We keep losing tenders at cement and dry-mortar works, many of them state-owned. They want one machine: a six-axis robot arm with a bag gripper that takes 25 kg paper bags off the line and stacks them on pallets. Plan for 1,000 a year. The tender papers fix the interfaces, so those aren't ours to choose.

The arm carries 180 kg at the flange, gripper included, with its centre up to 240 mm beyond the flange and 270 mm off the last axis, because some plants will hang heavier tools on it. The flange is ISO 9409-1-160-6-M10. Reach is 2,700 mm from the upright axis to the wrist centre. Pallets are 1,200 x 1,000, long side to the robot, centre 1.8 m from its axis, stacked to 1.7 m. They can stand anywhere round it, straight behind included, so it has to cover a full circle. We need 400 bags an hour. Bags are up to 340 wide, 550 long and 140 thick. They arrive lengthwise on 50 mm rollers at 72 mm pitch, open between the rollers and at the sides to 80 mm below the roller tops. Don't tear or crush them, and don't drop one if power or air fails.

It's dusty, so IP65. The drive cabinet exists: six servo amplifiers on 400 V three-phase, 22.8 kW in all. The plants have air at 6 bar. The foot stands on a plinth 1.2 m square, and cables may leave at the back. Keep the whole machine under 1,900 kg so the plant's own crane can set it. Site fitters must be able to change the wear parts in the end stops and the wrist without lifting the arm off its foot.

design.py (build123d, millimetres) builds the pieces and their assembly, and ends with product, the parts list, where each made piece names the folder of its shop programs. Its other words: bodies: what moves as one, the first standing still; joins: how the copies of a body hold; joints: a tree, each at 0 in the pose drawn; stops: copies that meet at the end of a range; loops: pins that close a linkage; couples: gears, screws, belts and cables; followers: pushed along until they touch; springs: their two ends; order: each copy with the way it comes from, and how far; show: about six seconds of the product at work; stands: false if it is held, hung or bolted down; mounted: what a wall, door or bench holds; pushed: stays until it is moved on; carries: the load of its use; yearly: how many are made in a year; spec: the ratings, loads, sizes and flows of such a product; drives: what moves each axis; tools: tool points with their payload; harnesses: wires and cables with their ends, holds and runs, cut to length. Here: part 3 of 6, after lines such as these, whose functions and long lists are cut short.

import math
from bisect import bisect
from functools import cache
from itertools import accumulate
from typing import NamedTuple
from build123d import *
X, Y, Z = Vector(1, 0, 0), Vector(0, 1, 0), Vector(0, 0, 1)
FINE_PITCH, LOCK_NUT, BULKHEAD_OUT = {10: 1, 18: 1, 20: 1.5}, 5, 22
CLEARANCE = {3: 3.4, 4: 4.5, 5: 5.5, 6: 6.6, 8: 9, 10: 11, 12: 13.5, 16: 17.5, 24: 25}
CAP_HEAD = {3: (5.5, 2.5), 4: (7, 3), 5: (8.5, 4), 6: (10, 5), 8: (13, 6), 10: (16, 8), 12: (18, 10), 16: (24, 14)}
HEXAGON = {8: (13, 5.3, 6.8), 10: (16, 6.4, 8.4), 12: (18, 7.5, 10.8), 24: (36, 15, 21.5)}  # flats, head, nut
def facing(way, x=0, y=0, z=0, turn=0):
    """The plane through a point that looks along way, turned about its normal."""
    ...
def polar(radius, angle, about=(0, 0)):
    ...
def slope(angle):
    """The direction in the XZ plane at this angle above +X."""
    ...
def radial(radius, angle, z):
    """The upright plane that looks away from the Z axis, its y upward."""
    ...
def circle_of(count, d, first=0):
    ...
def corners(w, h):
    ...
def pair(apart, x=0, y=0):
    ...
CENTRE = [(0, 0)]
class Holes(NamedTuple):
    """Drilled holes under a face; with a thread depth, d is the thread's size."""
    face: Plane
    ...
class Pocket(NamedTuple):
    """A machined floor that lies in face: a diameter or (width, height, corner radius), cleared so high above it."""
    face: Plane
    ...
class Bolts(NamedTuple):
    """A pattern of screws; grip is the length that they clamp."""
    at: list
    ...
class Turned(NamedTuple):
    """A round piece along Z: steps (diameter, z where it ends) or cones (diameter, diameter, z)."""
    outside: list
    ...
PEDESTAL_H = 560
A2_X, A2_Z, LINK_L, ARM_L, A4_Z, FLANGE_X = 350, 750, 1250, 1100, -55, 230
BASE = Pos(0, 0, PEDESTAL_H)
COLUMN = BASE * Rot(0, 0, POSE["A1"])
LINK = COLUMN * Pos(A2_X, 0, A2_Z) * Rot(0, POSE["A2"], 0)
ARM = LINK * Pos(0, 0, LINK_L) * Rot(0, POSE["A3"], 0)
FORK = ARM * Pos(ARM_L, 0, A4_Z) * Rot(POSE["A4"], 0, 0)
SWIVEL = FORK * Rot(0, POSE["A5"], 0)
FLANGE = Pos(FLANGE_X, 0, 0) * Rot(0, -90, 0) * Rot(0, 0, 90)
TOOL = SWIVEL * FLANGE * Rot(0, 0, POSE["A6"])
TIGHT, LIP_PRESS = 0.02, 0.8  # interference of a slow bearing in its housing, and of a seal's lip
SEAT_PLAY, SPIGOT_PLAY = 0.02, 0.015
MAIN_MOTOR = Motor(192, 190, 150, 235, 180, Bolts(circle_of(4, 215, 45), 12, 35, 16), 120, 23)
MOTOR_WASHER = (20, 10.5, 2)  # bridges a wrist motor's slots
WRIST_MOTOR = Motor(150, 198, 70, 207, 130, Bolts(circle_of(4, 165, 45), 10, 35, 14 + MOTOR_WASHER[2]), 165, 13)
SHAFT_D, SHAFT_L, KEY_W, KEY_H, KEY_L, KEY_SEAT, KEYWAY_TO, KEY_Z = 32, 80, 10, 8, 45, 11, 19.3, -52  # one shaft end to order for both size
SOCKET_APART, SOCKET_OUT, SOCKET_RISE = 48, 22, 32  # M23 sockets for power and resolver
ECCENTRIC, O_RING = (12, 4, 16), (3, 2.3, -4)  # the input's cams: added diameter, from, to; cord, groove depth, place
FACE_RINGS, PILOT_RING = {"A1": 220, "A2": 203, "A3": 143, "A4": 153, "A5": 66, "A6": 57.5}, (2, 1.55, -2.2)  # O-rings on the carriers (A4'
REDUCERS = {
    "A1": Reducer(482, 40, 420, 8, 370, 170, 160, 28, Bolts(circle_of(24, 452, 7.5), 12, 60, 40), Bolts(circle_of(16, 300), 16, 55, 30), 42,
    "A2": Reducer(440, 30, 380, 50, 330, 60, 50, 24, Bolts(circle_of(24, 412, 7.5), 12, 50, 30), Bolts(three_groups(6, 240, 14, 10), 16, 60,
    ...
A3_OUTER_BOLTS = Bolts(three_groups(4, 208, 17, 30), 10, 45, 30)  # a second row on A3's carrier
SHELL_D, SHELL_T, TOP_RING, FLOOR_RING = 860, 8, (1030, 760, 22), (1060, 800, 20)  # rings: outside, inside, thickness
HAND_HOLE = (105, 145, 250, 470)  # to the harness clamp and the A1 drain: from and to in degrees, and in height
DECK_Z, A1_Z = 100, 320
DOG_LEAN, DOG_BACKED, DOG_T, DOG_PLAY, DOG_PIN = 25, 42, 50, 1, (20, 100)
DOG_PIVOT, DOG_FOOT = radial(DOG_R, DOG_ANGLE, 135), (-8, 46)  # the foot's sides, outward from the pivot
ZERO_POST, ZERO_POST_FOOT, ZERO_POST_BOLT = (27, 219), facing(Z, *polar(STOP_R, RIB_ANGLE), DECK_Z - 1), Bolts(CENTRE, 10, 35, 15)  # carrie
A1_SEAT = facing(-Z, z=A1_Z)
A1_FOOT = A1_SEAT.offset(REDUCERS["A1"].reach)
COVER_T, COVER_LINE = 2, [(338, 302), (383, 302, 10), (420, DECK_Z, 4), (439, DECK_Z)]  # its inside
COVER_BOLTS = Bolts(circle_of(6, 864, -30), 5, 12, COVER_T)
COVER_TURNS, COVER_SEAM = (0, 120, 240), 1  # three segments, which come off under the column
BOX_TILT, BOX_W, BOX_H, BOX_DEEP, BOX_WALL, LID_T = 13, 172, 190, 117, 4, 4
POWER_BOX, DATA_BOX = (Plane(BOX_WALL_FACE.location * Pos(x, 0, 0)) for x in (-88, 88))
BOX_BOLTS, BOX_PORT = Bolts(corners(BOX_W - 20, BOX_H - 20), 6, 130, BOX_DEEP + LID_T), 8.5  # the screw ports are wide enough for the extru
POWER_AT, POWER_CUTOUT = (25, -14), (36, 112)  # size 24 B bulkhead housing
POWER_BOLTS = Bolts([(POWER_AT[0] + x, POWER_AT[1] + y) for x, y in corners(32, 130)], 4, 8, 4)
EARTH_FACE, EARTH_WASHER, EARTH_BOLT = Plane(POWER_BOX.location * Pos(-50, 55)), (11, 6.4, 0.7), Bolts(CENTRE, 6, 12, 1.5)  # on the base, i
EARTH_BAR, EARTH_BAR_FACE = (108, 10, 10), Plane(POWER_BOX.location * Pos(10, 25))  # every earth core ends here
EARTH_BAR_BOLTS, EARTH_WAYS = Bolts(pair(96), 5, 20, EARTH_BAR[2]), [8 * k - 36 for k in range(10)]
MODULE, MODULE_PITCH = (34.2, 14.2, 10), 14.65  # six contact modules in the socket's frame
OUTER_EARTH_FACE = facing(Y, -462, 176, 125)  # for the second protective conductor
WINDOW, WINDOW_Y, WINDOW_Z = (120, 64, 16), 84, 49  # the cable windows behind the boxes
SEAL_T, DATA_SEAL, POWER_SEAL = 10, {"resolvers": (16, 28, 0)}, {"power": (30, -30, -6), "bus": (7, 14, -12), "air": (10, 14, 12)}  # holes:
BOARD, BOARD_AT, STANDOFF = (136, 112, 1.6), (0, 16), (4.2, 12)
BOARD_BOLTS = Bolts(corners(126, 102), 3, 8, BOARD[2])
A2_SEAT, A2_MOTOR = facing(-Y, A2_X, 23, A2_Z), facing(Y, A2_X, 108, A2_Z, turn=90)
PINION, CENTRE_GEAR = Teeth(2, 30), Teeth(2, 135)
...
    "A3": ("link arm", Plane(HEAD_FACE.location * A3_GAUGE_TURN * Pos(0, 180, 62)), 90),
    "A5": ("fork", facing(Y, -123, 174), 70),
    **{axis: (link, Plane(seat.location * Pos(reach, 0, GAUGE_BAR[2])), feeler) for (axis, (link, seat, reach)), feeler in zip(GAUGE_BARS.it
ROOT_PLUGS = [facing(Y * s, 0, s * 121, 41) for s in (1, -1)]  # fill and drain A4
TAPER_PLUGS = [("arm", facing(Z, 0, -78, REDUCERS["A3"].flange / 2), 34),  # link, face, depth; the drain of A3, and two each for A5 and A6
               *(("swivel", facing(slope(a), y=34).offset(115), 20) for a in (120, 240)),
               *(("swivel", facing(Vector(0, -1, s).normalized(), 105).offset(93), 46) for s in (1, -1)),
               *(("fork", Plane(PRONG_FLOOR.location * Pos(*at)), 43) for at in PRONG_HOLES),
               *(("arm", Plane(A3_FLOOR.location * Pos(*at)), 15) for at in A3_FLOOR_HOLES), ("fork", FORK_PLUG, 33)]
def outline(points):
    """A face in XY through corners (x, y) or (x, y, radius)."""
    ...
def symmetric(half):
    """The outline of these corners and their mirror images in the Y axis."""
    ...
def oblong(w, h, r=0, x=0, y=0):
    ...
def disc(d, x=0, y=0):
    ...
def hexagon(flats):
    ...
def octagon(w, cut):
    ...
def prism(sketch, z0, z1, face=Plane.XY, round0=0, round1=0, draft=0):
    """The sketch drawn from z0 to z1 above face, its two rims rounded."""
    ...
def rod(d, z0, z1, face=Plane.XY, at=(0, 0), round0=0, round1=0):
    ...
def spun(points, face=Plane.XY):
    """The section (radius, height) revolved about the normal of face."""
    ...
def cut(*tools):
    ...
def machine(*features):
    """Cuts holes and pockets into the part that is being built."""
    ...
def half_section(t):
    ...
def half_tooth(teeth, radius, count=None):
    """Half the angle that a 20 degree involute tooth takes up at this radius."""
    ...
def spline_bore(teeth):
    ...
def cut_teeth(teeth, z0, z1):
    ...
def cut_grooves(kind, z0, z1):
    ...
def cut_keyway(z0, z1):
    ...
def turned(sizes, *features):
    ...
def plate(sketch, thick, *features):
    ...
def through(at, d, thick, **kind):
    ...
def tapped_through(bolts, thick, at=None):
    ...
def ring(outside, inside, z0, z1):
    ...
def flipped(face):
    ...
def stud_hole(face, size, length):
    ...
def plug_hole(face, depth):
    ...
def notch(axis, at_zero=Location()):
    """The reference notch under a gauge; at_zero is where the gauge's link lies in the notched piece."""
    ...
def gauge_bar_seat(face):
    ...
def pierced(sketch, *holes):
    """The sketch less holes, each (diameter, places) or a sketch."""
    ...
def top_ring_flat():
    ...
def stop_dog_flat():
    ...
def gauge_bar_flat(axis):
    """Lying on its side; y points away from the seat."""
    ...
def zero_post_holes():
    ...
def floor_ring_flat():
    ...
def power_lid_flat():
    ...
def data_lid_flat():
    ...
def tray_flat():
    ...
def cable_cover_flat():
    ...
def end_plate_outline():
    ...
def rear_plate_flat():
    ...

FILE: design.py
def front_plate_flat():
    holes = through(TIE_RODS, CLEARANCE[12], END_T), through(circle_of(4, 120, 45), 8, END_T)
    floor = END_T - WIPER[2]
    seats = Pocket(facing(Z, z=floor), WIPER[1], WIPER[2], fit=True), Pocket(Plane.XY.offset(-0.5), ROD_BUSH.outside[0][0], floor + 0.5, fit=True)
    return pierced(end_plate_outline(), disc(40)), END_T, *holes, *seats


def pivot_bracket_flat():
    seat = Pocket(facing(-Z, *PIVOT, TRUNNION_SEAT), BALL_JOINT[1] - TIGHT, TRUNNION_SEAT, fit=True)
    return pierced(outline(BRACKET), disc(JOINT_RELIEF, *PIVOT)), BRACKET_T, through(BRACKET_HOLES, 9, BRACKET_T), BRACKET_BOLTS.clear(Plane.XY), seat


def make_stop_dog():
    return plate(*stop_dog_flat())


def make_zero_post():
    return plate(hexagon(ZERO_POST[0]), ZERO_POST[1], *zero_post_holes())


def make_a4_gauge_bar():
    return plate(*gauge_bar_flat("A4"))


def make_a6_gauge_bar():
    return plate(*gauge_bar_flat("A6"))


def make_top_ring():
    return plate(*top_ring_flat())


def make_floor_ring():
    return plate(*floor_ring_flat())

def make_pedestal_shell():
    first, last, low, high = HAND_HOLE
    with BuildPart() as part:
        add(ring(SHELL_D, SHELL_D - 2 * SHELL_T, FLOOR_RING[2], PEDESTAL_H - TOP_RING[2]))
        cut(prism(outline([(0, 0), polar(SHELL_D, first), polar(SHELL_D, last)]), low, high))
    return part.part


def cover_lines():
    """The corners of the cover's inner and outer face, from the bore to the rim."""
    (r0, top), (r1, _, knee), (r2, low, foot), (r3, _) = COVER_LINE
    shift = COVER_T * math.tan(math.atan2(top - low, r2 - r1) / 2)
    return COVER_LINE, [(r0, top + COVER_T), (r1 + shift, top + COVER_T, knee + COVER_T), (r2 + shift, low + COVER_T, foot - COVER_T), (r3, low + COVER_T)]


def cover_holes():
    return COVER_BOLTS._replace(at=COVER_BOLTS.at[:2]).clear(facing(Z, z=DECK_Z))


def make_base_cover():
    inner, outer = cover_lines()
    with BuildPart() as part:
        revolve(Plane.XZ.rotated((0, 0, 180)) * outline(inner + outer[::-1]), Axis.Z)
        for s in (1, -1):
            split(bisect_by=radial(COVER_SEAM / 2, s * (COVER_TURNS[1] / 2 - 90), 0))
        machine(cover_holes())
    return part.part


def box_section():
    with BuildSketch() as room:
        Rectangle(BOX_W - 2 * BOX_WALL, BOX_H - 2 * BOX_WALL)
        with Locations(*corners(BOX_W, BOX_H)):
            RectangleRounded(36, 36, 7, mode=Mode.SUBTRACT)
    return pierced(oblong(BOX_W, BOX_H, 10), room.sketch.face(), (BOX_PORT, BOX_BOLTS.at))


def make_connector_box():
    return plate(box_section(), BOX_DEEP)


def make_power_lid():
    return plate(*power_lid_flat())


def make_data_lid():
    return plate(*data_lid_flat())


def make_resolver_board():
    return plate(pierced(oblong(*BOARD[:2]), (3.2, BOARD_BOLTS.at)), BOARD[2])


def make_tray():
    return plate(*tray_flat())


def make_tray_rim():
    return ring(TRAY[0] + 2 * TRAY_RIM[0], TRAY[0], 0, TRAY_RIM[1])


def make_cable_cover():
    return plate(*cable_cover_flat())


def make_cable_mast():
    w, foot, high, t = MAST
    with BuildPart() as part:
        extrude(Plane.YZ * outline([(0, 0, 2 * t), (foot, 0), (foot, t), (t, t, t), (t, high), (0, high)]), amount=w / 2, both=True)
        machine(MAST_BOLTS.clear(Plane.XY), CLAMP_BOLTS[56].tapped(MAST_CLAMP))
    return part.part


def holder_bracket_legs():
    """The corners of the foot and of the flange, each from the bend round to the bend, and the flange's two openings."""
    at, _, near, far = HOLDER_BEND
    return ([(at, far), *HOLDER_FOOT_END, (at, near)], [(0, near), *HOLDER_FLANGE_END, (0, far)],
            [disc(d + 9, ball.origin.X, ball.origin.Y) for ball, d in BALL_CLAMPS.values()])


def make_holder_bracket():
    (at, angle, *_), (foot, flange, openings) = HOLDER_BEND, holder_bracket_legs()
    with BuildPart() as part:
        extrude(outline(foot), amount=HOLDER_T)
        revolve(part.faces().sort_by(Axis.X)[-1], Axis((at, 0, -HOLDER_T), Y), angle)
        add(prism(pierced(outline(flange), *openings), -HOLDER_T, 0, HOLDER_FLANGE))
        machine(HOLDER_FOOT_BOLTS.clear(Plane.XY), TWIN_HOLDER_BOLTS.tapped(HOLDER_FLANGE))
    return part.part


def make_cable_tube():
    return turned(CABLE_TUBE)


# ---------------------------------------------------------------- A1 gears

PINION_SCREW, PULLEY_SCREW, SET_SCREW = facing(Y, y=26, z=-28), facing(Y, y=28, z=14), (8, 10)


def set_screw_hole(face):
    return Holes(face, CENTRE, SET_SCREW[0], 20, 16)


def make_a1_pinion():
    with BuildPart() as part:
        revolve(half_section(PINION_BLANK), Axis.Z)
        cut_teeth(PINION, PINION_BLANK.start, PINION_BLANK.outside[0][1])
        cut_keyway(PINION_BLANK.start, PINION_BLANK.end)
        machine(set_screw_hole(PINION_SCREW))
    return part.part


def make_centre_gear():
    with BuildPart() as part:
        revolve(half_section(GEAR_BLANK), Axis.Z)
        machine(GEAR_BOLTS.clear(Plane.XY))
        cut_teeth(CENTRE_GEAR, GEAR_BLANK.start, GEAR_BLANK.end)
    return part.part


# ---------------------------------------------------------------- counterbalance


def make_drum():
    return ring(DRUM_D, DRUM_D - 2 * DRUM_T, *DRUM_Z)


def make_rear_plate():
    return plate(*rear_plate_flat())


def make_front_plate():
    return plate(*front_plate_flat())


def make_pivot_bracket():
    return plate(*pivot_bracket_flat())


def make_piston():
    return turned(PISTON)


def make_guide_ring():
    outside, inside, thick, gap = GUIDE_RING
    with BuildPart() as part:
        add(ring(outside, inside, 0, thick))
        split(bisect_by=facing(Y, y=gap))
    return part.part


def make_piston_rod():
    return turned(PISTON_ROD)


def rod_eye_flat():
    seat = (EYE_T - BALL_JOINT[3]) / 2
    bore = Pocket(facing(Z, z=seat), BALL_JOINT[1] - TIGHT, EYE_T - seat, fit=True)
    return pierced(outline(ROD_EYE), disc(JOINT_RELIEF)), EYE_T, bore, Holes(facing(-X, EYE_NECK, 0, EYE_T / 2), CENTRE, 24, 43, 37)


def make_rod_eye():
    return plate(*rod_eye_flat())


def puller_thread(sizes):
    return stud_hole(facing(Z, z=sizes.end), 8, 12)


def make_eye_pin():
    return turned(EYE_PIN, puller_thread(EYE_PIN))


def make_eye_spacer():
    return turned(EYE_SPACER)


def spring_length(name):
    return DRUM_Z[1] - (EYE_REACH + PISTON_Z + SPRINGS[name][3])


def spring(name):
    """A hot-coiled spring, its ends closed and ground; drawn as a tube."""
    wire, outside = SPRINGS[name][:2]
    return ring(outside, outside - 2 * wire, 0, spring_length(name))


def make_outer_spring():
    return spring("Outer spring")


def make_middle_spring():
    return spring("Middle spring")


def make_inner_spring():
    return spring("Inner spring")


# ---------------------------------------------------------------- wrist drive


def splines_of(sizes):
    """The teeth on each end of a shaft that has a relief for the hob: (teeth, from, to)."""
    found = []
    for k, (d, *_, z) in enumerate(sizes.outside):
        for teeth in (t for t in (SPLINE_17, SPLINE_30, SPLINE_45) if t.relief == d):
            found.append((teeth, sizes.start, sizes.outside[k - 1][1]) if k < 4 else (teeth, z, sizes.end))
    return found


def splined_shaft(sizes, *features):
    with BuildPart() as part:
        revolve(half_section(sizes), Axis.Z)
        for spline in splines_of(sizes):
            cut_teeth(*spline)
        machine(*features)
    return part.part


def pulley_thread(sizes):
    return PULLEY_BOLT.tapped(facing(Z, z=sizes.end))


def toothed_span(sizes, kind):
    k = [step[0] for step in sizes.outside].index(kind.d)
    return sizes.outside[k - 1][-1] if k else sizes.start, sizes.outside[k][-1]


def pulley(sizes, kind, spline=None):
    with BuildPart() as part:
        revolve(half_section(sizes), Axis.Z)
        cut_grooves(kind, *toothed_span(sizes, kind))
        if spline:
            cut(prism(outline(spline_bore(spline)), sizes.start, sizes.end))
        else:
            cut_keyway(sizes.start, sizes.end)
            machine(set_screw_hole(PULLEY_SCREW))
    return part.part


def make_motor_pulley():
    return pulley(MOTOR_PULLEY, LARGE_PULLEY)


def make_a5_motor_pulley():
    return pulley(A5_MOTOR_PULLEY, LARGE_PULLEY)


def make_a4_pulley():
    return pulley(A4_PULLEY, LARGE_PULLEY, SPLINE_45)


def make_a5_pulley():
    return pulley(A5_PULLEY, LARGE_PULLEY, SPLINE_30)


def make_tube_pulley():
    return pulley(TUBE_PULLEY, SMALL_PULLEY, SPLINE_30)


def make_shaft_pulley():
    return pulley(SHAFT_PULLEY, SMALL_PULLEY, SPLINE_17)


def make_pulley_ring():
    return turned(PULLEY_RING)


def make_pulley_spacer():
    return turned(PULLEY_SPACER)


def make_a4_tube():
    return splined_shaft(A4_TUBE)


def make_a5_tube():
    return splined_shaft(A5_TUBE, A5_TUBE_SEAT)


def make_a6_shaft():
    return splined_shaft(A6_SHAFT, pulley_thread(A6_SHAFT))


def make_a6_drive_shaft():
    return splined_shaft(A6_DRIVE_SHAFT)


def make_a6_coupling():
    return input_sleeve(A6_COUPLING, SPLINE_17, A6_COUPLING.start, A6_COUPLING.end)


def make_cross_shaft():
    return splined_shaft(CROSS_SHAFT, pulley_thread(CROSS_SHAFT))


def bevel_gap():
    """One tooth gap of the mitre gear on its back cone, from tip to tip: involute flanks and a round root."""
    m, spur = BEVEL.module, BEVEL.count * math.sqrt(2)
    reach = m * spur / 2
    side = [polar(r, 180 / spur - half_tooth(BEVEL, r, spur)) for r in (reach + m * h for h in (1.4, 0.9, 0.45, 0, -0.4, -0.72))]
    root = [polar(side[-1][1], a, (side[-1][0], 0)) for a in (115, 140, 167)]
    half = side + root
    return [slope(45) * reach + slope(-45) * (u - reach) + Y * v for u, v in half + [(u, -v) for u, v in half[::-1]]]


def make_bevel_shaft():
    gap = Solid.make_loft([Wire.make_polygon([p * f for p in bevel_gap()]) for f in (0.55, 1.15)], ruled=True)
    with BuildPart() as part:
        add(splined_shaft(BEVEL_SHAFT))
        cut(*(Rot(0, 0, 360 * k / BEVEL.count) * gap for k in range(BEVEL.count)))
    return part.part


def cartridge_holes():
    return [CARTRIDGE_BOLTS.clear(facing(Z, z=CARTRIDGE.end - CARTRIDGE_BOLTS.grip))]


def make_bevel_cartridge():
    return turned(CARTRIDGE, *cartridge_holes())


def make_bevel_spacer():
    return turned(BEVEL_SPACER)


def make_guide_roller():
    return turned(ROLLER)


def roller_pin_features():
    head, tip = facing(Z, *THROW, ROLLER_PIN.end), facing(-Z, *THROW, ROLLER_PIN.start)
    return [*(Pocket(end.offset(-20), d + 22, 20, island=d - 0.05) for end, d in ((head, PIN_HEAD), (tip, PIN_TIP))), Holes(head, pair(11), 3, 4)]


def make_roller_pin():
    return turned(ROLLER_PIN, *roller_pin_features())


def roller_axle_holes():
    return [Holes(facing(Z, z=ROLLER_AXLE.end), CENTRE, 12, 2 * ROLLER_AXLE.end + 1, reamed=True), Holes(facing(-Y, y=-11), CENTRE, PIN_SCREW[0], 11, 8)]


def make_roller_axle():
    return turned(ROLLER_AXLE, *roller_axle_holes())


def wrist_root_holes():
    bar_seat = Plane(ROOT_FACE.location.inverse() * GAUGE_BARS["A4"][1].location)
    return [ROOT_BOLTS.sunk(Plane.XY, WRIST_ROOT.end - ROOT_BOLTS.grip), ROOT_BOLTS.clear(Plane.XY), REDUCERS["A4"].case.tapped(facing(Z, z=WRIST_ROOT.end)),
            *gauge_bar_seat(bar_seat), *(plug_hole(face, 30) for face in ROOT_PLUGS)]


def make_wrist_root():
    return turned(WRIST_ROOT, *wrist_root_holes())


def output_ring_holes():
    front = facing(-Z, z=OUTPUT_RING.outside[0][1])
    return [REDUCERS["A4"].output.tapped(facing(-Z)), Pocket(front.offset(FORK_BOLTS.grip), 14, 14, FORK_BOLTS.at), FORK_BOLTS.clear(front),
            notch("A4", A4_SEAT.offset(REDUCERS["A4"].reach).location.inverse())]


def make_output_ring():
    return turned(OUTPUT_RING, *output_ring_holes())


def a5_hub_holes():
    return [REDUCERS["A5"].output.clear(Plane.XY), HUB_BOLTS.clear(facing(Z, z=A5_HUB.end - HUB_BOLTS.grip))]


def make_a5_hub():
    return turned(A5_HUB, *a5_hub_holes())


def make_a5_cap():
    return turned(A5_CAP, puller_thread(A5_CAP))


def tool_flange_holes():
    back, bolts = facing(-Z, z=31), REDUCERS["A6"].output
    return [bolts.sunk(back, 12), bolts.clear(back), Holes(facing(-Z), TOOL_PIN_AT, TOOL_PIN[0], 12, reamed=True),
            Holes(facing(-Z), TOOL_BOLTS.at, TOOL_BOLTS.size, TOOL_FLANGE.end + 1, 16), notch("A6", FLANGE.inverse())]


def make_tool_flange():
    return turned(TOOL_FLANGE, *tool_flange_holes())


# ---------------------------------------------------------------- gripper

SIDES = [Rot(0, 0, 0), Rot(0, 0, 180)]


def both_sides(points):
    return points + [(-x, -y) for x, y in points]


def adapter_holes():
    return [TOOL_BOLTS.clear(facing(-Z)), FRAME_BOLTS.tapped(facing(-Z, z=FRAME_Z)), Holes(facing(-Z, z=FRAME_Z), FRAME_PINS, TOOL_PIN[0], 12, reamed=True),
            Holes(facing(-Z, z=-TOOL_BOLTS.grip), TOOL_PIN_AT, TOOL_PIN[0], TOOL_BOLTS.grip + 1, reamed=True)]


def make_adapter():
    return turned(ADAPTER, *adapter_holes())


def hanger_holes():
    return [(HANGER_X + x, y) for x, _ in HANGER_BOLTS.at for y in (-HANGER_Y, HANGER_Y)]


def frame_plate_flat():
    w, s, end, beam = FRAME_W / 2, SPINE_W / 2, GRIPPER_L / 2, GRIPPER_L / 2 - BEAM_W
    half = [(w, -end, 3), (w, -beam, 3), (s, -beam, 30), (s, beam, 30), (w, beam, 3), (w, end, 3)]
    holes = both_sides(hanger_holes() + [(CYLINDER_PIVOT[0] + x, POST_Y) for x, _ in POST_BOLTS.at])
    sketch = pierced(outline(half + [(-x, -y, r) for x, y, r in half]), (CLEARANCE[10], FRAME_BOLTS.at))
    mounts = [(VALVE_BOLTS, VALVE_FACE), (CLAMP_BOLTS[14], CLAMPS[14][0][1]), (PAD_CYLINDER_BOLTS, facing(Z, turn=90))]
    taps = [tapped_through(bolts, PLATE_T, [tuple(face.from_local_coords(at))[:2] for at in bolts.at]) for bolts, face in mounts]
    slot = Pocket(facing(Z, z=-0.2), FRAME_SLOT, PLATE_T + 0.2, FRAME_PINS[1:])
    return sketch, PLATE_T, slot, through(holes, CLEARANCE[8], PLATE_T), through(FRAME_PINS[:1], TOOL_PIN[0], PLATE_T, reamed=True), *taps


def make_frame_plate():
    return plate(*frame_plate_flat())


def hanger_features():
    return [HANGER_BOLTS.tapped(facing(Z, z=UNDER_FRAME - CARRIER_Z)), HANGER_BOLTS.tapped(facing(-Z))]


def make_hanger():
    return plate(oblong(*HANGER), UNDER_FRAME - CARRIER_Z, *hanger_features())


def carrier_flat():
    blocks = [(JAW_PIVOT[0] + x, y) for x, _ in BLOCK_BOLTS.at for y in (-BLOCK_Y, BLOCK_Y)]
    clamps = [(x + GUIDE_TOP_BOLT.at[0][0], y) for x, y in GUIDE_POSTS]
    return outline(CARRIER), PLATE_T, through(hanger_holes() + clamps, CLEARANCE[8], PLATE_T), tapped_through(BLOCK_BOLTS, PLATE_T, blocks)


def make_carrier():
    return plate(*carrier_flat())


def post_features():
    side, low = facing(Y, y=POST[1] / 2), UNDER_FRAME - POST[2]
    return [POST_BOLTS.tapped(facing(Z, z=POST[2])), Holes(side, [(0, low - CYLINDER_PIVOT[1])], 12, POST[1] + 8, POST[1] + 4),
            Holes(side, [(0, low - SENSOR_Z)], 18.5, POST[1] + 1), *map(CLIP_BOLTS.tapped, CLIP_FACES), HEIGHT_BOLTS.tapped(HEIGHT_FACE)]


def make_cylinder_post():
    return plate(oblong(*POST[:2]), POST[2], *post_features())


def make_cylinder_pin():
    with BuildPart() as part:
        revolve(half_section(CYLINDER_PIN), Axis.Z)
        cut(prism(hexagon(8), CYLINDER_PIN.end - 6, CYLINDER_PIN.end))
    return part.part


def make_jaw_shaft():
    return turned(JAW_SHAFT)


def jaw_arm_flat():
    return pierced(outline(JAW_ARM), disc(30.2, *JAW_PIVOT), (CLEARANCE[10], [*JAW_TIES, JAW_SPARE_HOLE, *JAW_BOLTS.at])), JAW_T


def jaw_strut_flat():
    toward_tie = Plane((*JAW_PIVOT, 0), Vector(*JAW_TIES[0]) - Vector(*JAW_PIVOT), Z)
    return (toward_tie * outline(JAW_STRUT) - [disc(JAW_TIE_D + 0.2, *JAW_TIES[0]), disc(30.2, *JAW_PIVOT)]).face(), JAW_T


def jaw_foot_flat():
    return pierced(outline(JAW_FOOT), oblong(RAIL[0] + 0.2, RAIL[0] + 0.2, 3, *RAIL_AT), (CLEARANCE[10], JAW_BOLTS.at)), JAW_T


def jaw_lever_flat():
    return pierced(outline(JAW_LEVER), disc(30.2, *JAW_PIVOT)), PLATE_T, through([LEVER_TIP], CLEVIS_D + 0.05, PLATE_T, reamed=True)


def gusset_flat():
    return outline(GUSSET), GUIDE_T


def pad_plate_flat():
    return oblong(*PAD_PLATE[:2], 28), PAD_PLATE[2], through(PAD_BOLTS.at + PAD_MOUNT_BOLTS.at, CLEARANCE[8], PAD_PLATE[2])


def make_jaw_arm():
    return plate(*jaw_arm_flat())


def make_jaw_strut():
    return plate(*jaw_strut_flat())


def make_jaw_foot():
    return plate(*jaw_foot_flat())


def make_jaw_lever():
    return plate(*jaw_lever_flat())


def make_gusset():
    return plate(*gusset_flat())


def make_pad_plate():
    return plate(*pad_plate_flat())


def jaw_tie_features():
    return [Bolts(CENTRE, *JAW_TIE_BOLTS[1:]).tapped(face) for face in (facing(Z, z=2 * JAW_ARM_Y), facing(-Z))]


def make_jaw_tie():
    return turned(Turned([(JAW_TIE_D, 2 * JAW_ARM_Y)]), *jaw_tie_features())


def rail_holes():
    return [Holes(facing(Z, z=RAIL[0] / 2), [(0, y) for y in TINES], TINE_D + 0.2, RAIL[0] + 1)]


def make_tine_rail():
    w, wall, length = RAIL
    with BuildPart() as part:
        with BuildSketch(Plane.XZ):
            RectangleRounded(w, w, 4)
            offset(amount=-wall, mode=Mode.SUBTRACT)
        extrude(amount=length / 2, both=True)
        machine(*rail_holes())
    return part.part


def make_tine():
    top, drop, reach = RAIL[0] / 2 + 4, TINE_Z - RAIL_AT[1], TINE_TIP - RAIL_AT[0]
    with BuildPart() as part:
        with BuildLine(Plane.XZ):
            FilletPolyline((0, top), (0, drop), (reach, drop), radius=TINE_BEND)
        with BuildSketch(Plane.XY.offset(top)):
            Circle(TINE_D / 2)
        sweep()
        chamfer([e for f in part.faces().filter_by(GeomType.PLANE) for e in f.edges()], 1)
    return part.part


def make_guide_plate():
    (low, top), t = GUIDE_Z, GUIDE_T
    shape = [(GUIDE_X, low), (GUIDE_X + t, low), (GUIDE_X + t, top - t, t), (GUIDE_X + GUIDE_FLANGE, top - t), (GUIDE_X + GUIDE_FLANGE, top), (GUIDE_X, top, 2 * t)]
    with BuildPart() as part:
        extrude(Plane.XZ * outline(shape), amount=GRIPPER_L / 2, both=True)
        machine(Holes(facing(Z, z=top), GUIDE_POSTS, CLEARANCE[8], t + 1))
    return part.part


def guide_post_features():
    return [Holes(facing(-Z), CENTRE, 8, 26, 21)]


def make_guide_post():
    return turned(Turned([GUIDE_POST]), *guide_post_features())


def guide_clamp_section():
    (w, _, high), (neck, step) = GUIDE_CLAMP, GUIDE_CLAMP_STEP
    return outline([(-w / 2, -high, 18), (w / 2, -high, 18), (w / 2, -step, 8), (neck, -step, 3), (neck, 0, 1), (-w / 2, 0, 1)])


def guide_clamp_features():
    w, _, high = GUIDE_CLAMP
    return [Holes(facing(-Z, z=-high), CENTRE, GUIDE_POST[0], GUIDE_SLIT[1] + 2, reamed=True), GUIDE_TOP_BOLT.tapped(Plane.XY),
            PINCH_BOLTS.clear(PINCH_FACE), Holes(flipped(PINCH_FACE).offset(w / 2), PINCH_BOLTS.at, PINCH_BOLTS.size, w / 2 + 5, w / 2 + 2)]


def make_guide_clamp():
    with BuildPart() as part:
        extrude(Plane.XZ * guide_clamp_section(), amount=GUIDE_CLAMP[1] / 2, both=True)
        machine(*guide_clamp_features())
        cut(prism(oblong(GUIDE_SLIT[0], GUIDE_CLAMP[1]), 0, GUIDE_SLIT[1], facing(Z, z=-GUIDE_CLAMP[2])))
    return part.part


def pad_tube_holes():
    d, wall, _ = PAD_TUBE
    return [Holes(facing(-Y, y=-d / 2), PAD_MOUNT_BOLTS.at, PAD_BOSS[0], wall + 6)]


def make_pad_tube():
    d, wall, length = PAD_TUBE
    with BuildPart() as part:
        add(ring(d, d - 2 * wall, -length / 2, length / 2))
        machine(*pad_tube_holes())
    return part.part


def pad_boss_features():
    return [tapped_through(PAD_MOUNT_BOLTS, PAD_BOSS[1], CENTRE)]


def make_pad_boss():
    return plate(disc(PAD_BOSS[0]), PAD_BOSS[1], *pad_boss_features())


# ---------------------------------------------------------------- bought: fasteners, bearings, belts


@cache
def screw(standard, size, length):
    with BuildPart() as part:
        revolve(Plane.XZ * outline([(0, 0), (0, -length), (size / 2 - 0.6, -length), (size / 2, 0.6 - length), (size / 2, 0)]), Axis.Z)
        if standard == "ISO4017":
            extrude(hexagon(HEXAGON[size][0]), amount=HEXAGON[size][1])
        elif standard == "ISO4026":
            extrude(hexagon(size / 2), amount=-size / 2, mode=Mode.SUBTRACT)
        else:
            r, key = CAP_HEAD[size][0] / 2, CAP_HEAD[size][1]
            revolve(Plane.XZ * outline([(0, 0), (r, 0), (r, 0.9 * size), (r - 0.1 * size, size), (0, size)]), Axis.Z)
            cut(prism(hexagon(key), 0.45 * size, size))
    return part.part


def nut(size):
    return plate(pierced(hexagon(HEXAGON[size][0]), disc(size)), HEXAGON[size][2])


def make_jaw_nut():
    with BuildPart() as part:
        add([nut(10), ring(14, 10, 8, 11.4)])  # with its nylon insert
    return part.part


def dowel(d, length):
    return turned(Turned([(d, length)], edge=1))


def flat_sided_pin(d, length, flats, deep):
    """A dowel that stays round where it is pressed in, so deep."""
    with BuildPart() as part:
        add(dowel(d, length))
        cut(*(prism(oblong(d, d, y=s * (flats + d) / 2), deep, length) for s in (-1, 1)))
    return part.part


def ball_joint_ring(outer):
    bore, outside, *widths, sphere = BALL_JOINT
    with BuildPart() as part:
        add(ring(outside, bore, -widths[outer] / 2, widths[outer] / 2))
        Sphere(sphere / 2 + 0.03 * outer, mode=Mode.SUBTRACT if outer else Mode.INTERSECT)
    return part.part


def bearing_rings(bore, outside, width):
    """The inner ring with the row of balls as a ridge, and the outer ring with its race."""
    split, ball = bore / 2 + 0.16 * (outside - bore), 0.16 * (outside - bore)
    race = [(split, 0), (split, 0.25 * width), (split + ball, 0.35 * width), (split + ball, 0.65 * width), (split, 0.75 * width), (split, width)]
    return spun([*race, (bore / 2, width), (bore / 2, 0)]), spun([*((r + 0.08, z) for r, z in race), (outside / 2, width), (outside / 2, 0)])


def circlip(d):
    root, outside, thick, lug = CIRCLIPS[d]
    with BuildPart() as part:
        add(ring(outside, root, 0, thick))
        add(ring(root + 2 * lug, root, 0, thick) & prism(oblong(d, 3 + 2 * lug, x=d / 2), 0, thick))
        cut(prism(oblong(outside, 3, x=outside / 2), 0, thick))
    return part.part


def lip_seal(bore, outside, width):
    """Its open side, which faces the oil, is at z = 0."""
    r, o = bore / 2, outside / 2
    with BuildPart() as part:
        revolve(Plane.XZ * outline([(o, 0), (o, width), (r + 1, width), (r - LIP_PRESS, 2), (r + 2.5, 1), (r + 3, width - 2), (o - 2, width - 2), (o - 2, 0)]), Axis.Z)
    return part.part

def make_end_seal():
    """Closes A6's oil room in the tool flange and in the bevel shaft."""
    _, bore, width = CROSS_SEAL
    with BuildPart() as part:
        add(rod(bore + 0.9, 0, width))
        cut(rod(bore - 4, 2, width))
    return part.part


def make_key():
    return plate(oblong(KEY_L, KEY_W, KEY_W / 2 - 0.01), KEY_H)


def studded(d, high, stud, length):
    """A buffer, gauge or plug on its threaded stud."""
    with BuildPart() as part:
        revolve(Plane.XZ * outline([(0, -length), (stud / 2, -length), (stud / 2, 0), (d / 2, 0), (d / 2, high, min(3, high / 3)), (0, high)]), Axis.Z)
    return part.part


def make_oil_plug():
    with BuildPart() as part:
        add(studded(*OIL_PLUG))
        cut(prism(hexagon(8), -2, OIL_PLUG[1]))
    return part.part


def gauge(axis):
    """With its feeler drawn back."""
    feeler = GAUGES[axis][2]
    with BuildPart() as part:
        add(studded(*GAUGE))
        add(spun([(0, -feeler), (2, 2 - feeler), (2, 4 - feeler), (4, 4 - feeler), (4, 0), (0, 0)]))
    return part.part


def make_motor_belt():
    d = LARGE_PULLEY.d
    with BuildPart() as part:
        with BuildSketch():
            SlotCenterToCenter(MOTOR_PITCH, d + 2 * BELT_T, rotation=90)
            SlotCenterToCenter(MOTOR_PITCH, d, rotation=90, mode=Mode.SUBTRACT)
        extrude(amount=MOTOR_BELT_W / 2, both=True)
    return part.part


def corner_belt(axis):
    """From the input pulley over the two guide rollers to the pulley on A5, with a quarter twist in each strand.
    The upper and lower strands twist opposite ways: both run on their teeth, which need a roller of 25, and neither is bent backward."""
    x, y = WRIST_BELTS[axis]
    band = oblong(WRIST_BELT_W, BELT_T)

    def strand(start, way, length, hand):
        steps = [(0, 0), *((3 + (length - 6) * k / 6, 15 * k) for k in range(7)), (length, 90)]
        return Solid.make_loft([(facing(way, *(start + way * s), turn=math.copysign(turn, hand)) * band).outer_wire() for s, turn in steps], ruled=True)

    with BuildPart() as part:
        revolve(facing(Y, x, 0, STRAND_Z) * band, Axis((0, 0, 0), -X), 180)
        for z in (STRAND_Z, -STRAND_Z):
            add(strand(Vector(x, 0, z), -Y, -y - ROLLER_R, z))
            revolve(facing(Y, x, y + ROLLER_R, z, turn=90) * band, Axis((x + ROLLER_R, y + ROLLER_R, 0), Z), 90)
            add(strand(Vector(0, y, z), -X, -x - ROLLER_R, -z))
        revolve(facing(X, 0, y, STRAND_Z) * band, Axis.Y, 180)
    return part.part


# ---------------------------------------------------------------- bought: motors and reducers


def motor_sockets(axis):
    """The mouths of a motor's power and resolver sockets, which are turned to suit its cables."""
    m = MAIN_MOTOR if axis < "A4" else WRIST_MOTOR
    if axis in ("A2", "A3"):
        return [facing(Y, x, m.square / 2 + SOCKET_OUT, m.socket_z) for x, _ in pair(SOCKET_APART)]
    return [facing(Z if axis == "A1" else -Z, x, m.square / 2 + SOCKET_RISE, m.socket_z).offset(SOCKET_OUT) for x, _ in pair(SOCKET_APART)]


def motor_case(m, axis):
    travel, thick = (0, m.bolts.grip) if m is MAIN_MOTOR else (BELT_TRAVEL, m.bolts.grip - MOTOR_WASHER[2])

    def slots(d, z0, z1):
        return [prism(oblong(d + 2 * travel, d, d / 2 - 0.01, *at) if travel else disc(d, *at), z0, z1) for at in m.bolts.at]

    with BuildPart() as part:
        extrude(octagon(m.square, m.square * 0.09), amount=thick)
        extrude(octagon(m.square, m.square * 0.19), amount=m.body)
        cut(*slots(CAP_HEAD[m.bolts.size][0] + 8, thick, m.body))
        for z in (thick + 14, m.body - 42):  # seams of the end shields
            cut(prism(pierced(oblong(300, 300), octagon(m.square - 3, m.square * 0.19)), z, z + 2))
        for at in circle_of(4, m.square * (0.91 if m is MAIN_MOTOR else 0.82), 45):  # screws of the rear shield
            add(rod(9, m.body, m.body + 3, at=at, round1=1))
            cut(prism(Pos(*at) * hexagon(4), m.body + 0.5, m.body + 3))
        if m is WRIST_MOTOR:  # notches at the rear cover's edges
            cut(*(prism(oblong(14, 14, 0, *at), z, z + 9) for at in corners(m.square, 0.62 * m.square) for z in (m.body - 51, m.body - 9)))
        add(prism(octagon(m.cap, m.cap * 0.24), m.body, m.length, round1=3))
        add(rod(m.pilot - SPIGOT_PLAY, -4, 0))
        if m is MAIN_MOTOR:
            cut(ring(m.pilot + 2, m.pilot - 2 * PILOT_RING[1], PILOT_RING[2] - 1.3, PILOT_RING[2] + 1.3))
            add([rod(14, 0, m.square / 2 + high, facing(way, z=m.body / 2), round1=1.5) for way, high in ((X, 14), (-X, 14), (-Y, 3))])  # plugs of the lifting threads
        add(rod(26, m.length, m.length + 4))
        for mouth in motor_sockets(axis):
            add(rod(24, 0, mouth.origin.Y + (0 if axis in ("A2", "A3") else 14), facing(Y, mouth.origin.X, 0, m.socket_z)))
            add(rod(23, -SOCKET_OUT, 0, mouth))
        cut(rod(m.square - 26, 22, m.body - 6), rod(72, 4, 22), rod(36, -4, 4))
        cut(*slots(CLEARANCE[m.bolts.size], 0, thick))
    return part.part


def motor_stator(m):
    return ring(m.square - 26, m.square / 2 + 2, 24, m.body - 78)


def motor_brake(m):
    with BuildPart() as part:
        add(ring(m.square - 26, 72, m.body - 74, m.body - 57))  # with the rear bearing's shield
        add(ring(m.square - 50, 36, m.body - 57, m.body - 30))
    return part.part


def motor_resolver(m):
    return ring(52, 21, m.body - 24, m.body - 6)


def motor_rotor(m, splined=False):
    steps = [(SHAFT_D, -8), (35, 34), (m.square / 2, m.body - 88), (35, m.body - 29.5), (m.square - 60, m.body - 26), (20, m.body - 8)]
    with BuildPart() as part:
        revolve(half_section(Turned(steps, start=-18 if splined else -SHAFT_L)), Axis.Z)
        if splined:
            cut(prism(outline(spline_bore(SPLINE_17)), -18, 0.5 - A6_DRIVE_SHAFT.start))
            cut(spun([(0, -18), (10, -18), (6, -14), (0, -14)]))  # funnel
        else:
            cut(prism(oblong(KEY_L, KEY_W, KEY_W / 2 - 0.01), 0, KEY_H, KEY_PLACE))
    return part.part


KEY_PLACE = facing(X, KEY_SEAT, 0, KEY_Z, turn=90)


def races(u):
    """Where a reducer's two main bearings and its output seal begin."""
    front = u.reach - 9 if u.reach > u.thick + 9 else u.thick
    return u.back - u.sink + 4, front - 9 - u.race, front - 7, front


def reducer_case(u):
    first, second, seal, front = races(u)
    with BuildPart() as part:
        add(ring(u.spigot - SPIGOT_PLAY, u.carrier + 1, -u.sink, front))
        add(ring(u.flange, u.carrier + 1, 0, u.thick))
        cut(*(rod(u.carrier + u.race, z, z + u.race) for z in (first, second)), rod(u.carrier + 14, seal, front))
        cut(ring(u.spigot + 2, u.spigot - 2 * O_RING[1], O_RING[2] - 2, O_RING[2] + 2))
        machine(through(u.case.at, CLEARANCE[u.case.size], u.thick))
        if u.case.grip < u.thick:
            machine(u.case.sunk(Plane.XY, u.thick))
            cut(*(prism(oblong(20, 9, x=10), u.case.grip, u.thick, facing(Z, x, y, turn=math.degrees(math.atan2(y, x)))) for x, y in u.case.at))  # open to the rim
    return part.part


def carrier_threads(axis):
    u = REDUCERS[axis]
    return [bolts.tapped(facing(Z, z=u.reach)) for bolts in ([u.output, A3_OUTER_BOLTS] if axis == "A3" else [u.output])]


def reducer_carrier(axis):
    u, seal = REDUCERS[axis], FACE_RINGS[axis]
    first, second = races(u)[:2]
    with BuildPart() as part:
        add(ring(u.carrier - SPIGOT_PLAY, u.bore + 0.1, u.back - u.sink, u.reach))
        cut(*(ring(u.carrier + 2, u.carrier - u.race - 0.1, z - 0.05, z + u.race + 0.05) for z in (first, second)))
        cut(rod(u.bore + ECCENTRIC[0] + 0.1, ECCENTRIC[1] - 0.05, ECCENTRIC[2] + 0.05))
        cut(ring(seal + 4, seal - 4, u.reach - O_RING[1], u.reach))
        if axis == "A5":
            cut(rod(A5_PILOT[0], u.reach - A5_PILOT[1], u.reach))
        machine(*([through(u.output.at, CLEARANCE[u.output.size], u.reach)._replace(depth=u.output.grip)] if u.output.grip > u.reach else carrier_threads(axis)))
    return part.part


def main_bearing(u):
    return ring(u.carrier + u.race, u.carrier - u.race, 0, u.race)


def o_ring(cord, radius, z):
    with BuildPart() as part:
        revolve(Plane.XZ * disc(cord, radius, z), Axis.Z)
    return part.part


def spigot_ring(d, cord, deep, z):
    return o_ring(cord, d / 2 - deep + cord / 2, z)


def face_ring(axis):
    cord, deep, _ = O_RING
    return o_ring(cord, FACE_RINGS[axis] / 2, REDUCERS[axis].reach - deep + cord / 2)


def eccentric(axis, seat):
    return seat.location * ring(REDUCERS[axis].bore + ECCENTRIC[0], REDUCERS[axis].bore - 2, *ECCENTRIC[1:])


def output_seal(u):
    return lip_seal(u.carrier - SPIGOT_PLAY, u.carrier + 14, 7)


def make_a1_input():
    with BuildPart() as part:
        add(ring(REDUCERS["A1"].bore, 126, -140, 0))
        add(eccentric("A1", facing(-Z, z=A1_Z - GEAR_SEAT.origin.Z)))
        machine(GEAR_BOLTS.tapped(Plane.XY))
    return part.part


INPUT_SCREW = facing(Y, y=25, z=-25)


def input_gear(shank, length):
    """The keyed input gear that comes with a main reducer."""
    with BuildPart() as part:
        add(rod(50, -SHAFT_L - 8, -14))
        add(rod(shank, -length, -SHAFT_L))
        cut(rod(SHAFT_D, -SHAFT_L, 0))
        cut_keyway(-SHAFT_L, 0)
        machine(set_screw_hole(INPUT_SCREW))
    return part.part


def input_sleeve(sizes, spline, z0, z1, *cams):
    with BuildPart() as part:
        revolve(half_section(sizes), Axis.Z)
        for cam in cams:
            add(cam)
        cut(prism(outline(spline_bore(spline)), z0, z1))
    return part.part


# ---------------------------------------------------------------- bought: electrics and cable guides


def clamp(d):
    bolts = CLAMP_BOLTS[d]
    with BuildPart() as part:
        extrude(Plane.XZ * pierced(oblong(2 * bolts.at[1][0] + 14, bolts.grip, 2, y=bolts.grip / 2), disc(d, 0, bolts.grip / 2)), amount=CLAMP_L / 2, both=True)
        machine(bolts.clear(Plane.XY))
    return part.part


def cable_seal(holes):
    """Drawn as squeezed into its window."""
    return plate(pierced(oblong(*WINDOW), *(disc(*hole) for hole in holes.values())), SEAL_T)


def make_tie_mount():
    with BuildPart() as part:
        add(studded(*TIE_MOUNT))
        cut(prism(oblong(6, TIE_MOUNT[0] + 2), 1.5, 4.5))  # slot for the cable tie
    return part.part


HOLDER_THREADS = HOLDER_BOLTS.tapped(facing(-Y, z=HOLDER[2] / 2))


def make_twin_holder():
    thick = TWIN_HOLDER_BOLTS.grip
    with BuildPart() as part:
        extrude(oblong(86, 36, 8, 48), amount=thick)
        for ball, d in BALL_CLAMPS.values():
            add(rod(d + 28, 0, thick, at=(ball.origin.X, ball.origin.Y), round1=2))
            add(rod(d + 11, 0, 25, ball, round1=3))
        cut(*(rod(d, -thick, thick, ball) for ball, d in BALL_CLAMPS.values()))
        machine(TWIN_HOLDER_BOLTS.clear(Plane.XY))
    return part.part


def make_channel_holder():
    w, h, thick = HOLDER
    return plate(pierced(oblong(w, h, 4, y=h / 2), *(disc(d, 0, high) for high, d in HOLDER_HOLES)), thick, HOLDER_THREADS)


def make_power_socket():
    with BuildPart() as part:
        extrude(oblong(45, 140, 4, *POWER_AT), amount=POWER_BOLTS.grip)
        add(prism(oblong(43, 120, 5, *POWER_AT), 0, 28))
        add(prism(oblong(35, 110, 3, *POWER_AT), -6, 0))
        add([prism(oblong(*MODULE[:2], 1, POWER_AT[0], POWER_AT[1] + (k - 2.5) * MODULE_PITCH), -MODULE[2], -6) for k in range(6)])
        machine(POWER_BOLTS.clear(Plane.XY))
    return part.part


def make_earth_bar():
    long, wide, high = EARTH_BAR
    with BuildPart() as part:
        extrude(oblong(long, wide), amount=high)
        add([rod(6, high, high + 4, at=(x, 0), round1=1) for x in EARTH_WAYS])  # terminal screws
        machine(EARTH_BAR_BOLTS.clear(Plane.XY))
    return part.part


def make_port_grommet():
    bore, rim, wall = PORT_GROMMET
    with BuildPart() as part:
        add(spun([(bore / 2, 3, 2.5), (bore / 2, -wall - 2, 2.5), (CONDUIT_PORT_D / 2 + 0.8, -wall - 2, 1), (CONDUIT_PORT_D / 2 + 0.8, 0), (rim / 2, 0), (rim / 2, 3, 2)]))
    return part.part


def make_power_plug():
    with BuildPart() as part:
        add(prism(oblong(43, 120, 5, *POWER_AT), 28, 104, round1=4))
        add(rod(36, 60, 88, facing(-Y, *POWER_AT, 72)))
    return part.part


def bulkhead(flats, thick=LID_T, size=20):
    """A socket, union or sensor that a lock nut holds in a panel."""
    with BuildPart() as part:
        extrude(hexagon(flats), amount=LOCK_NUT)
        add(rod(size, -thick - 14, BULKHEAD_OUT))
    return part.part


def lock_nut(size):
    with BuildPart() as part:
        extrude(pierced(hexagon(size + 6), disc(size)), amount=-LOCK_NUT)
    return part.part


IO_SOCKETS = {name: Plane(IO_TOP.location * facing(X, *mouth).location) for name, (mouth, _, _) in IO_PLUGS.items()}


def make_io_box():
    (head, thick), (d, high, back), spare = IO_HEAD, IO_BODY, Plane(IO_TOP.location * facing(X, *IO_SPARE).location)
    with BuildPart() as part:
        add(rod(d, -high, 1 - thick, IO_TOP, (back, 0), round0=26))
        cut(prism(oblong(2 * d, 2 * high), -d, 0))  # the flat that lies on the arm
        add(rod(head, -thick, 0, IO_TOP, round0=24, round1=14))
        add([rod(IO_PLUGS[name][1] - 2, -30, 0, face, round0=4) for name, face in IO_SOCKETS.items()])
        add(rod(16, -34, 30, spare, round0=4, round1=7))
        machine(IO_BOLTS.clear(Plane.XY), IO_BOLTS.sunk(Plane.XY, 40), LAMP_THREADS)
    return part.part


def plug_outlet(name):
    _, d, length = IO_PLUGS[name]
    return facing(Y, y=PLUG_OUTLET, z=length - d / 2 - 6)


def angled_plug(name):
    _, d, length = IO_PLUGS[name]
    with BuildPart() as part:
        add(rod(d, 0, length, round1=d / 2 - 1))
        add(rod(d + 3, 0, 12, round0=1, round1=1))  # coupling nut
        add(rod(d - 6, -PLUG_OUTLET, 0, plug_outlet(name), round1=1))
    return part.part


def make_tool_plug():
    w, long, high = TOOL_PLUG
    with BuildPart() as part:
        add(prism(oblong(w, long, 5), 0, high, round1=4))
        add(rod(16, -17, 0, TOOL_GLAND, round1=4))
    return part.part


LAMP_THREADS = LAMP_BOLTS.tapped(Plane(IO_FACE.location.inverse() * LAMP_FACE.location))
LAMP_AXIS = facing(LAMP_WAY.normalized(), z=32)
LAMP_TIERS = {"foot": (115, 220), "amber": (220, 265), "red": (265, 310), "cap": (310, 347)}


def make_lamp_stalk():
    with BuildPart() as part:
        extrude(oblong(62, 30, 12), amount=LAMP_BOLTS.grip)
        add(prism(oblong(34, 28, 6), 0, 48, round1=5))
        add(rod(14, 0, LAMP_TIERS["foot"][0], LAMP_AXIS))
        add(rod(48, *LAMP_TIERS["foot"], LAMP_AXIS, round0=8))
        machine(LAMP_BOLTS.clear(Plane.XY))
    return part.part


def lamp_tier(name):
    with BuildPart() as part:
        add(rod(48, *LAMP_TIERS[name], round1=14 if name == "cap" else 0))
    return part.part


# ---------------------------------------------------------------- bought: gripper parts

CYLINDER_REACH = LEVER_TIP[0] - CYLINDER_PIVOT[0]


def make_jaw_cylinder():
    """Bore 50, with its rear eye at the origin and its axis along x."""
    start, end, square = CYLINDER_BODY
    along = facing(X)
    with BuildPart() as part:
        add(prism(oblong(square - 4, square - 4, 10), start, end, along))
        add([prism(oblong(square, square, 6), z, z + 28, along) for z in (start, end - 28)])
        add(rod(40, end, end + 12, along))
        extrude(Plane.XZ * pierced(outline([(-16, -16, 15), (start, -20), (start, 20), (-16, 16, 15)]), disc(16)), amount=19.7, both=True)
        cut(rod(50, end - 64 - CYLINDER_STROKE, end - 34, along), rod(20.1, end - 34, end + 12, along))
    return part.part


def make_jaw_piston():
    end, along = CYLINDER_BODY[1], facing(X)
    with BuildPart() as part:
        add(rod(49.9, end - 64, end - 34, along))
        add(rod(20, end - 34, CYLINDER_REACH - 48, along))
        add(prism(oblong(26, 26, 3), CYLINDER_REACH - 52, CYLINDER_REACH + 14, along))  # clevis
        cut(prism(oblong(PLATE_T + 0.6, 30), CYLINDER_REACH - 40, CYLINDER_REACH + 14, along), rod(CLEVIS_D, -20, 20, facing(Y, CYLINDER_REACH)))
    return part.part


def make_bearing_block():
    high = CARRIER_Z - PLATE_T - JAW_PIVOT[1]
    grip = BLOCK_BOLTS.grip
    shape = [(-38, 0), (38, 0), (38, grip), (20, grip), (20, high + 20, 19), (-20, high + 20, 19), (-20, grip), (-38, grip)]
    with BuildPart() as part:
        extrude(Plane.XZ * pierced(outline(shape), disc(20, 0, high)), amount=12, both=True)
        machine(BLOCK_BOLTS.clear(Plane.XY))
    return part.part


def make_pad_cylinder():
    w, t, length = PAD_CYLINDER
    with BuildPart() as part:
        extrude(oblong(w, t, 4), amount=length)
        extrude(oblong(190, t, 4), amount=PAD_CYLINDER_BOLTS.grip)
        cut(rod(32, 60, 80 + PAD_STROKE), rod(16.1, 100, length), *(rod(16.1, 30, length, at=at) for at in pair(80)))
        machine(PAD_CYLINDER_BOLTS.clear(Plane.XY))
    return part.part


YOKE_THREADS = Holes(facing(Z, z=UNDER_FRAME - PAD_Z, turn=90), PAD_BOLTS.at, PAD_BOLTS.size, 13, 12)


def make_pad_piston():
    w, _, length = PAD_CYLINDER
    with BuildPart() as part:
        add(prism(oblong(w, 58, 4), length + 0.5, UNDER_FRAME - PAD_Z))
        add([rod(31.9, 60, 80), rod(16, 80, length + 1), *(rod(16, 34, length + 1, at=at) for at in pair(80))])
        machine(YOKE_THREADS)
    return part.part


PAD_MOUNT_THREAD = Holes(facing(Z, z=PAD_MOUNT[1]), CENTRE, PAD_MOUNT[2], 13, 12)


def make_pad_mount():
    with BuildPart() as part:
        add(studded(*PAD_MOUNT))
        machine(PAD_MOUNT_THREAD)
    return part.part


def make_lead_clip():
    long, wide, high = LEAD_CLIP
    with BuildPart() as part:
        extrude(Plane.XZ * pierced(symmetric([(long / 2, 0), (long / 2, high, high - 1)]), disc(CLIP_BORE[0], 0, CLIP_BORE[1])), amount=wide / 2, both=True)
        machine(CLIP_BOLTS.clear(Plane.XY), CLIP_BOLTS.sunk(Plane.XY, high))
    return part.part


def make_height_sensor():
    """Looks down past the bag's end, and finds the top of the stack."""
    long, wide, high = HEIGHT_SENSOR
    with BuildPart() as part:
        add(prism(oblong(long, high, 10, y=high / 2), -wide / 2, wide / 2, Plane.XZ, 3, 3))
        machine(HEIGHT_BOLTS.clear(Plane.XY))
    return part.part


def make_valve_terminal():
    w, deep, high = VALVES
    with BuildPart() as part:
        extrude(oblong(w, deep, 3), amount=VALVE_BOLTS.grip)
        extrude(oblong(w - 26, deep, 3), amount=30)
        add([prism(oblong(18, deep - 4, 2, x), 30, high, round1=1.5) for x in VALVE_PORTS])
        machine(VALVE_BOLTS.clear(Plane.XY))
    return part.part


def end_cap(d, hole, high, deep):
    """A plug whose barbed ribs are drawn as one face, squeezed into the hole."""
    bore = hole + 0.1
    with BuildPart() as part:
        revolve(Plane.XZ * outline([(0, high - 3), (bore / 2 - 3, high - 3), (bore / 2 - 3, -deep), (bore / 2, -deep, 1), (bore / 2, 0), (d / 2, 0), (d / 2, high, 4), (0, high)]), Axis.Z)
    return part.part


# ---------------------------------------------------------------- places

FRAMES = {"base": BASE, "column": COLUMN, "link arm": LINK, "arm": ARM, "fork": FORK, "swivel": SWIVEL, "tool": TOOL}


def on(frame, face, z=0):
    return frame * face.location * Pos(0, 0, z)


def up(z):
    return Pos(0, 0, z)


def down(z):
    """Upside down, with the origin at this height."""
    return Pos(0, 0, z) * Rot(180, 0, 0)


SEATS = {"A1": on(COLUMN, A1_SEAT), "A2": on(COLUMN, A2_SEAT), "A3": on(ARM, A3_SEAT), "A4": on(ARM, A4_SEAT), "A5": on(SWIVEL, A5_SEAT), "A6": on(SWIVEL, A6_SEAT)}
OUTPUTS = {"A1": on(BASE, A1_FOOT), "A2": on(LINK, HUB_FACE), "A3": on(LINK, HEAD_FACE), "A4": on(FORK, facing(X, A4_X - ARM_L), REDUCERS["A4"].reach),
           "A5": on(FORK, A5_FACE), "A6": TOOL * down(31)}
CARRIERS = {axis: place * up(-REDUCERS[axis].reach) for axis, place in OUTPUTS.items()}
MOTORS = {"A1": on(COLUMN, A1_MOTOR), "A2": on(COLUMN, A2_MOTOR), "A3": on(ARM, A3_MOTOR) * Rot(0, 0, -90),
          **{axis: on(ARM, face) for axis, face in WRIST_MOTORS.items()}}
MAIN, WRIST = [MOTORS[a] for a in ("A1", "A2", "A3")], [MOTORS[a] for a in ("A4", "A5", "A6")]
MOTOR_PULLEYS = [MOTORS["A4"] * down(-24), MOTORS["A5"] * up(-78)]
DRIVE, POWER_LID, DATA_LID = on(ARM, DRIVE_END), on(BASE, POWER_BOX, BOX_DEEP), on(BASE, DATA_BOX, BOX_DEEP)
EARTH_PLACES = [on(BASE, EARTH_FACE), on(BASE, OUTER_EARTH_FACE), *(on(LINK, face) for face in LINK_EARTH_FACES), on(COLUMN, COLUMN_EARTH_FACE), on(ARM, ARM_EARTH_FACE)]
DOG_AXIS = on(BASE, DOG_PIVOT)
DOG = DOG_AXIS * Rot(0, 0, -DOG_LEAN) * Rot(0, -90, 0) * up(-DOG_T / 2)
BAR_SEATS = [on(FRAMES[link], seat) for link, seat, _ in GAUGE_BARS.values()]
GAUGE_PLACES = {axis: on(FRAMES[link], face) for axis, (link, face, _) in GAUGES.items()}
PLUG_PLACES = [*(on(on(ARM, ROOT_FACE), face, -0.5) for face in ROOT_PLUGS), *(on(FRAMES[link], face, -0.5) for link, face, _ in TAPER_PLUGS),
               on(on(FORK, BELT_FACE), COVER_PLUG, -0.5)]
BOARD_PLACE = DATA_LID * Pos(*BOARD_AT) * down(LID_T - STANDOFF[1])
CROSS, NOSE = on(FORK, facing(-Y)), on(SWIVEL, facing(X))
BEVELS = [on(SWIVEL, facing(-Y)), NOSE]
TUBE_PULLEYS, SHAFT_PULLEYS = [DRIVE * up(INPUT_Z), BEVELS[0] * up(CROSS_Z)], [DRIVE * up(SECOND_Z), CROSS * up(CROSS_Z + TUBE_PULLEY.end)]
ROLLERS = [FORK * Pos(x, y, z) for x, y in ROLLER_PINS for z in (STRAND_Z, -STRAND_Z)]
PIN_PLACES = [FORK * Pos(*at) for at in ROLLER_PINS]
BEARING_PLACES = {
    "6012": [DRIVE * up(84)], "61908": [DRIVE * up(54)], "6006": [DRIVE * up(INPUT_Z - 13), *(b * up(z) for b in BEVELS for z in (38, 84))],
    "6303": [p * up(26) for p in TUBE_PULLEYS], "6003": [r * up(-5) for r in ROLLERS], "16014": [CROSS * up(-SWIVEL_BEARING_Y)],
    "6703": [DRIVE * up(A6_DRIVE_SHAFT.outside[-4][1]), DRIVE * down(A6_SHAFT.outside[2][1])]}
RING_PLACES = [p * end for sizes, places in ((TUBE_PULLEY, TUBE_PULLEYS), (SHAFT_PULLEY, SHAFT_PULLEYS)) for p in places
               for end in (down(toothed_span(sizes, SMALL_PULLEY)[0]), up(toothed_span(sizes, SMALL_PULLEY)[1]))]
EYE_PLACE = ROD * Plane((0, 0, 0), Z, -X).location
BALL_JOINTS = [on(COLUMN, INNER_PIVOT, BALL_JOINT[3] / 2 - TRUNNION_SEAT), on(COLUMN, BRACKET_FACE) * Pos(*PIVOT, TRUNNION_SEAT - BALL_JOINT[3] / 2), EYE_PLACE]
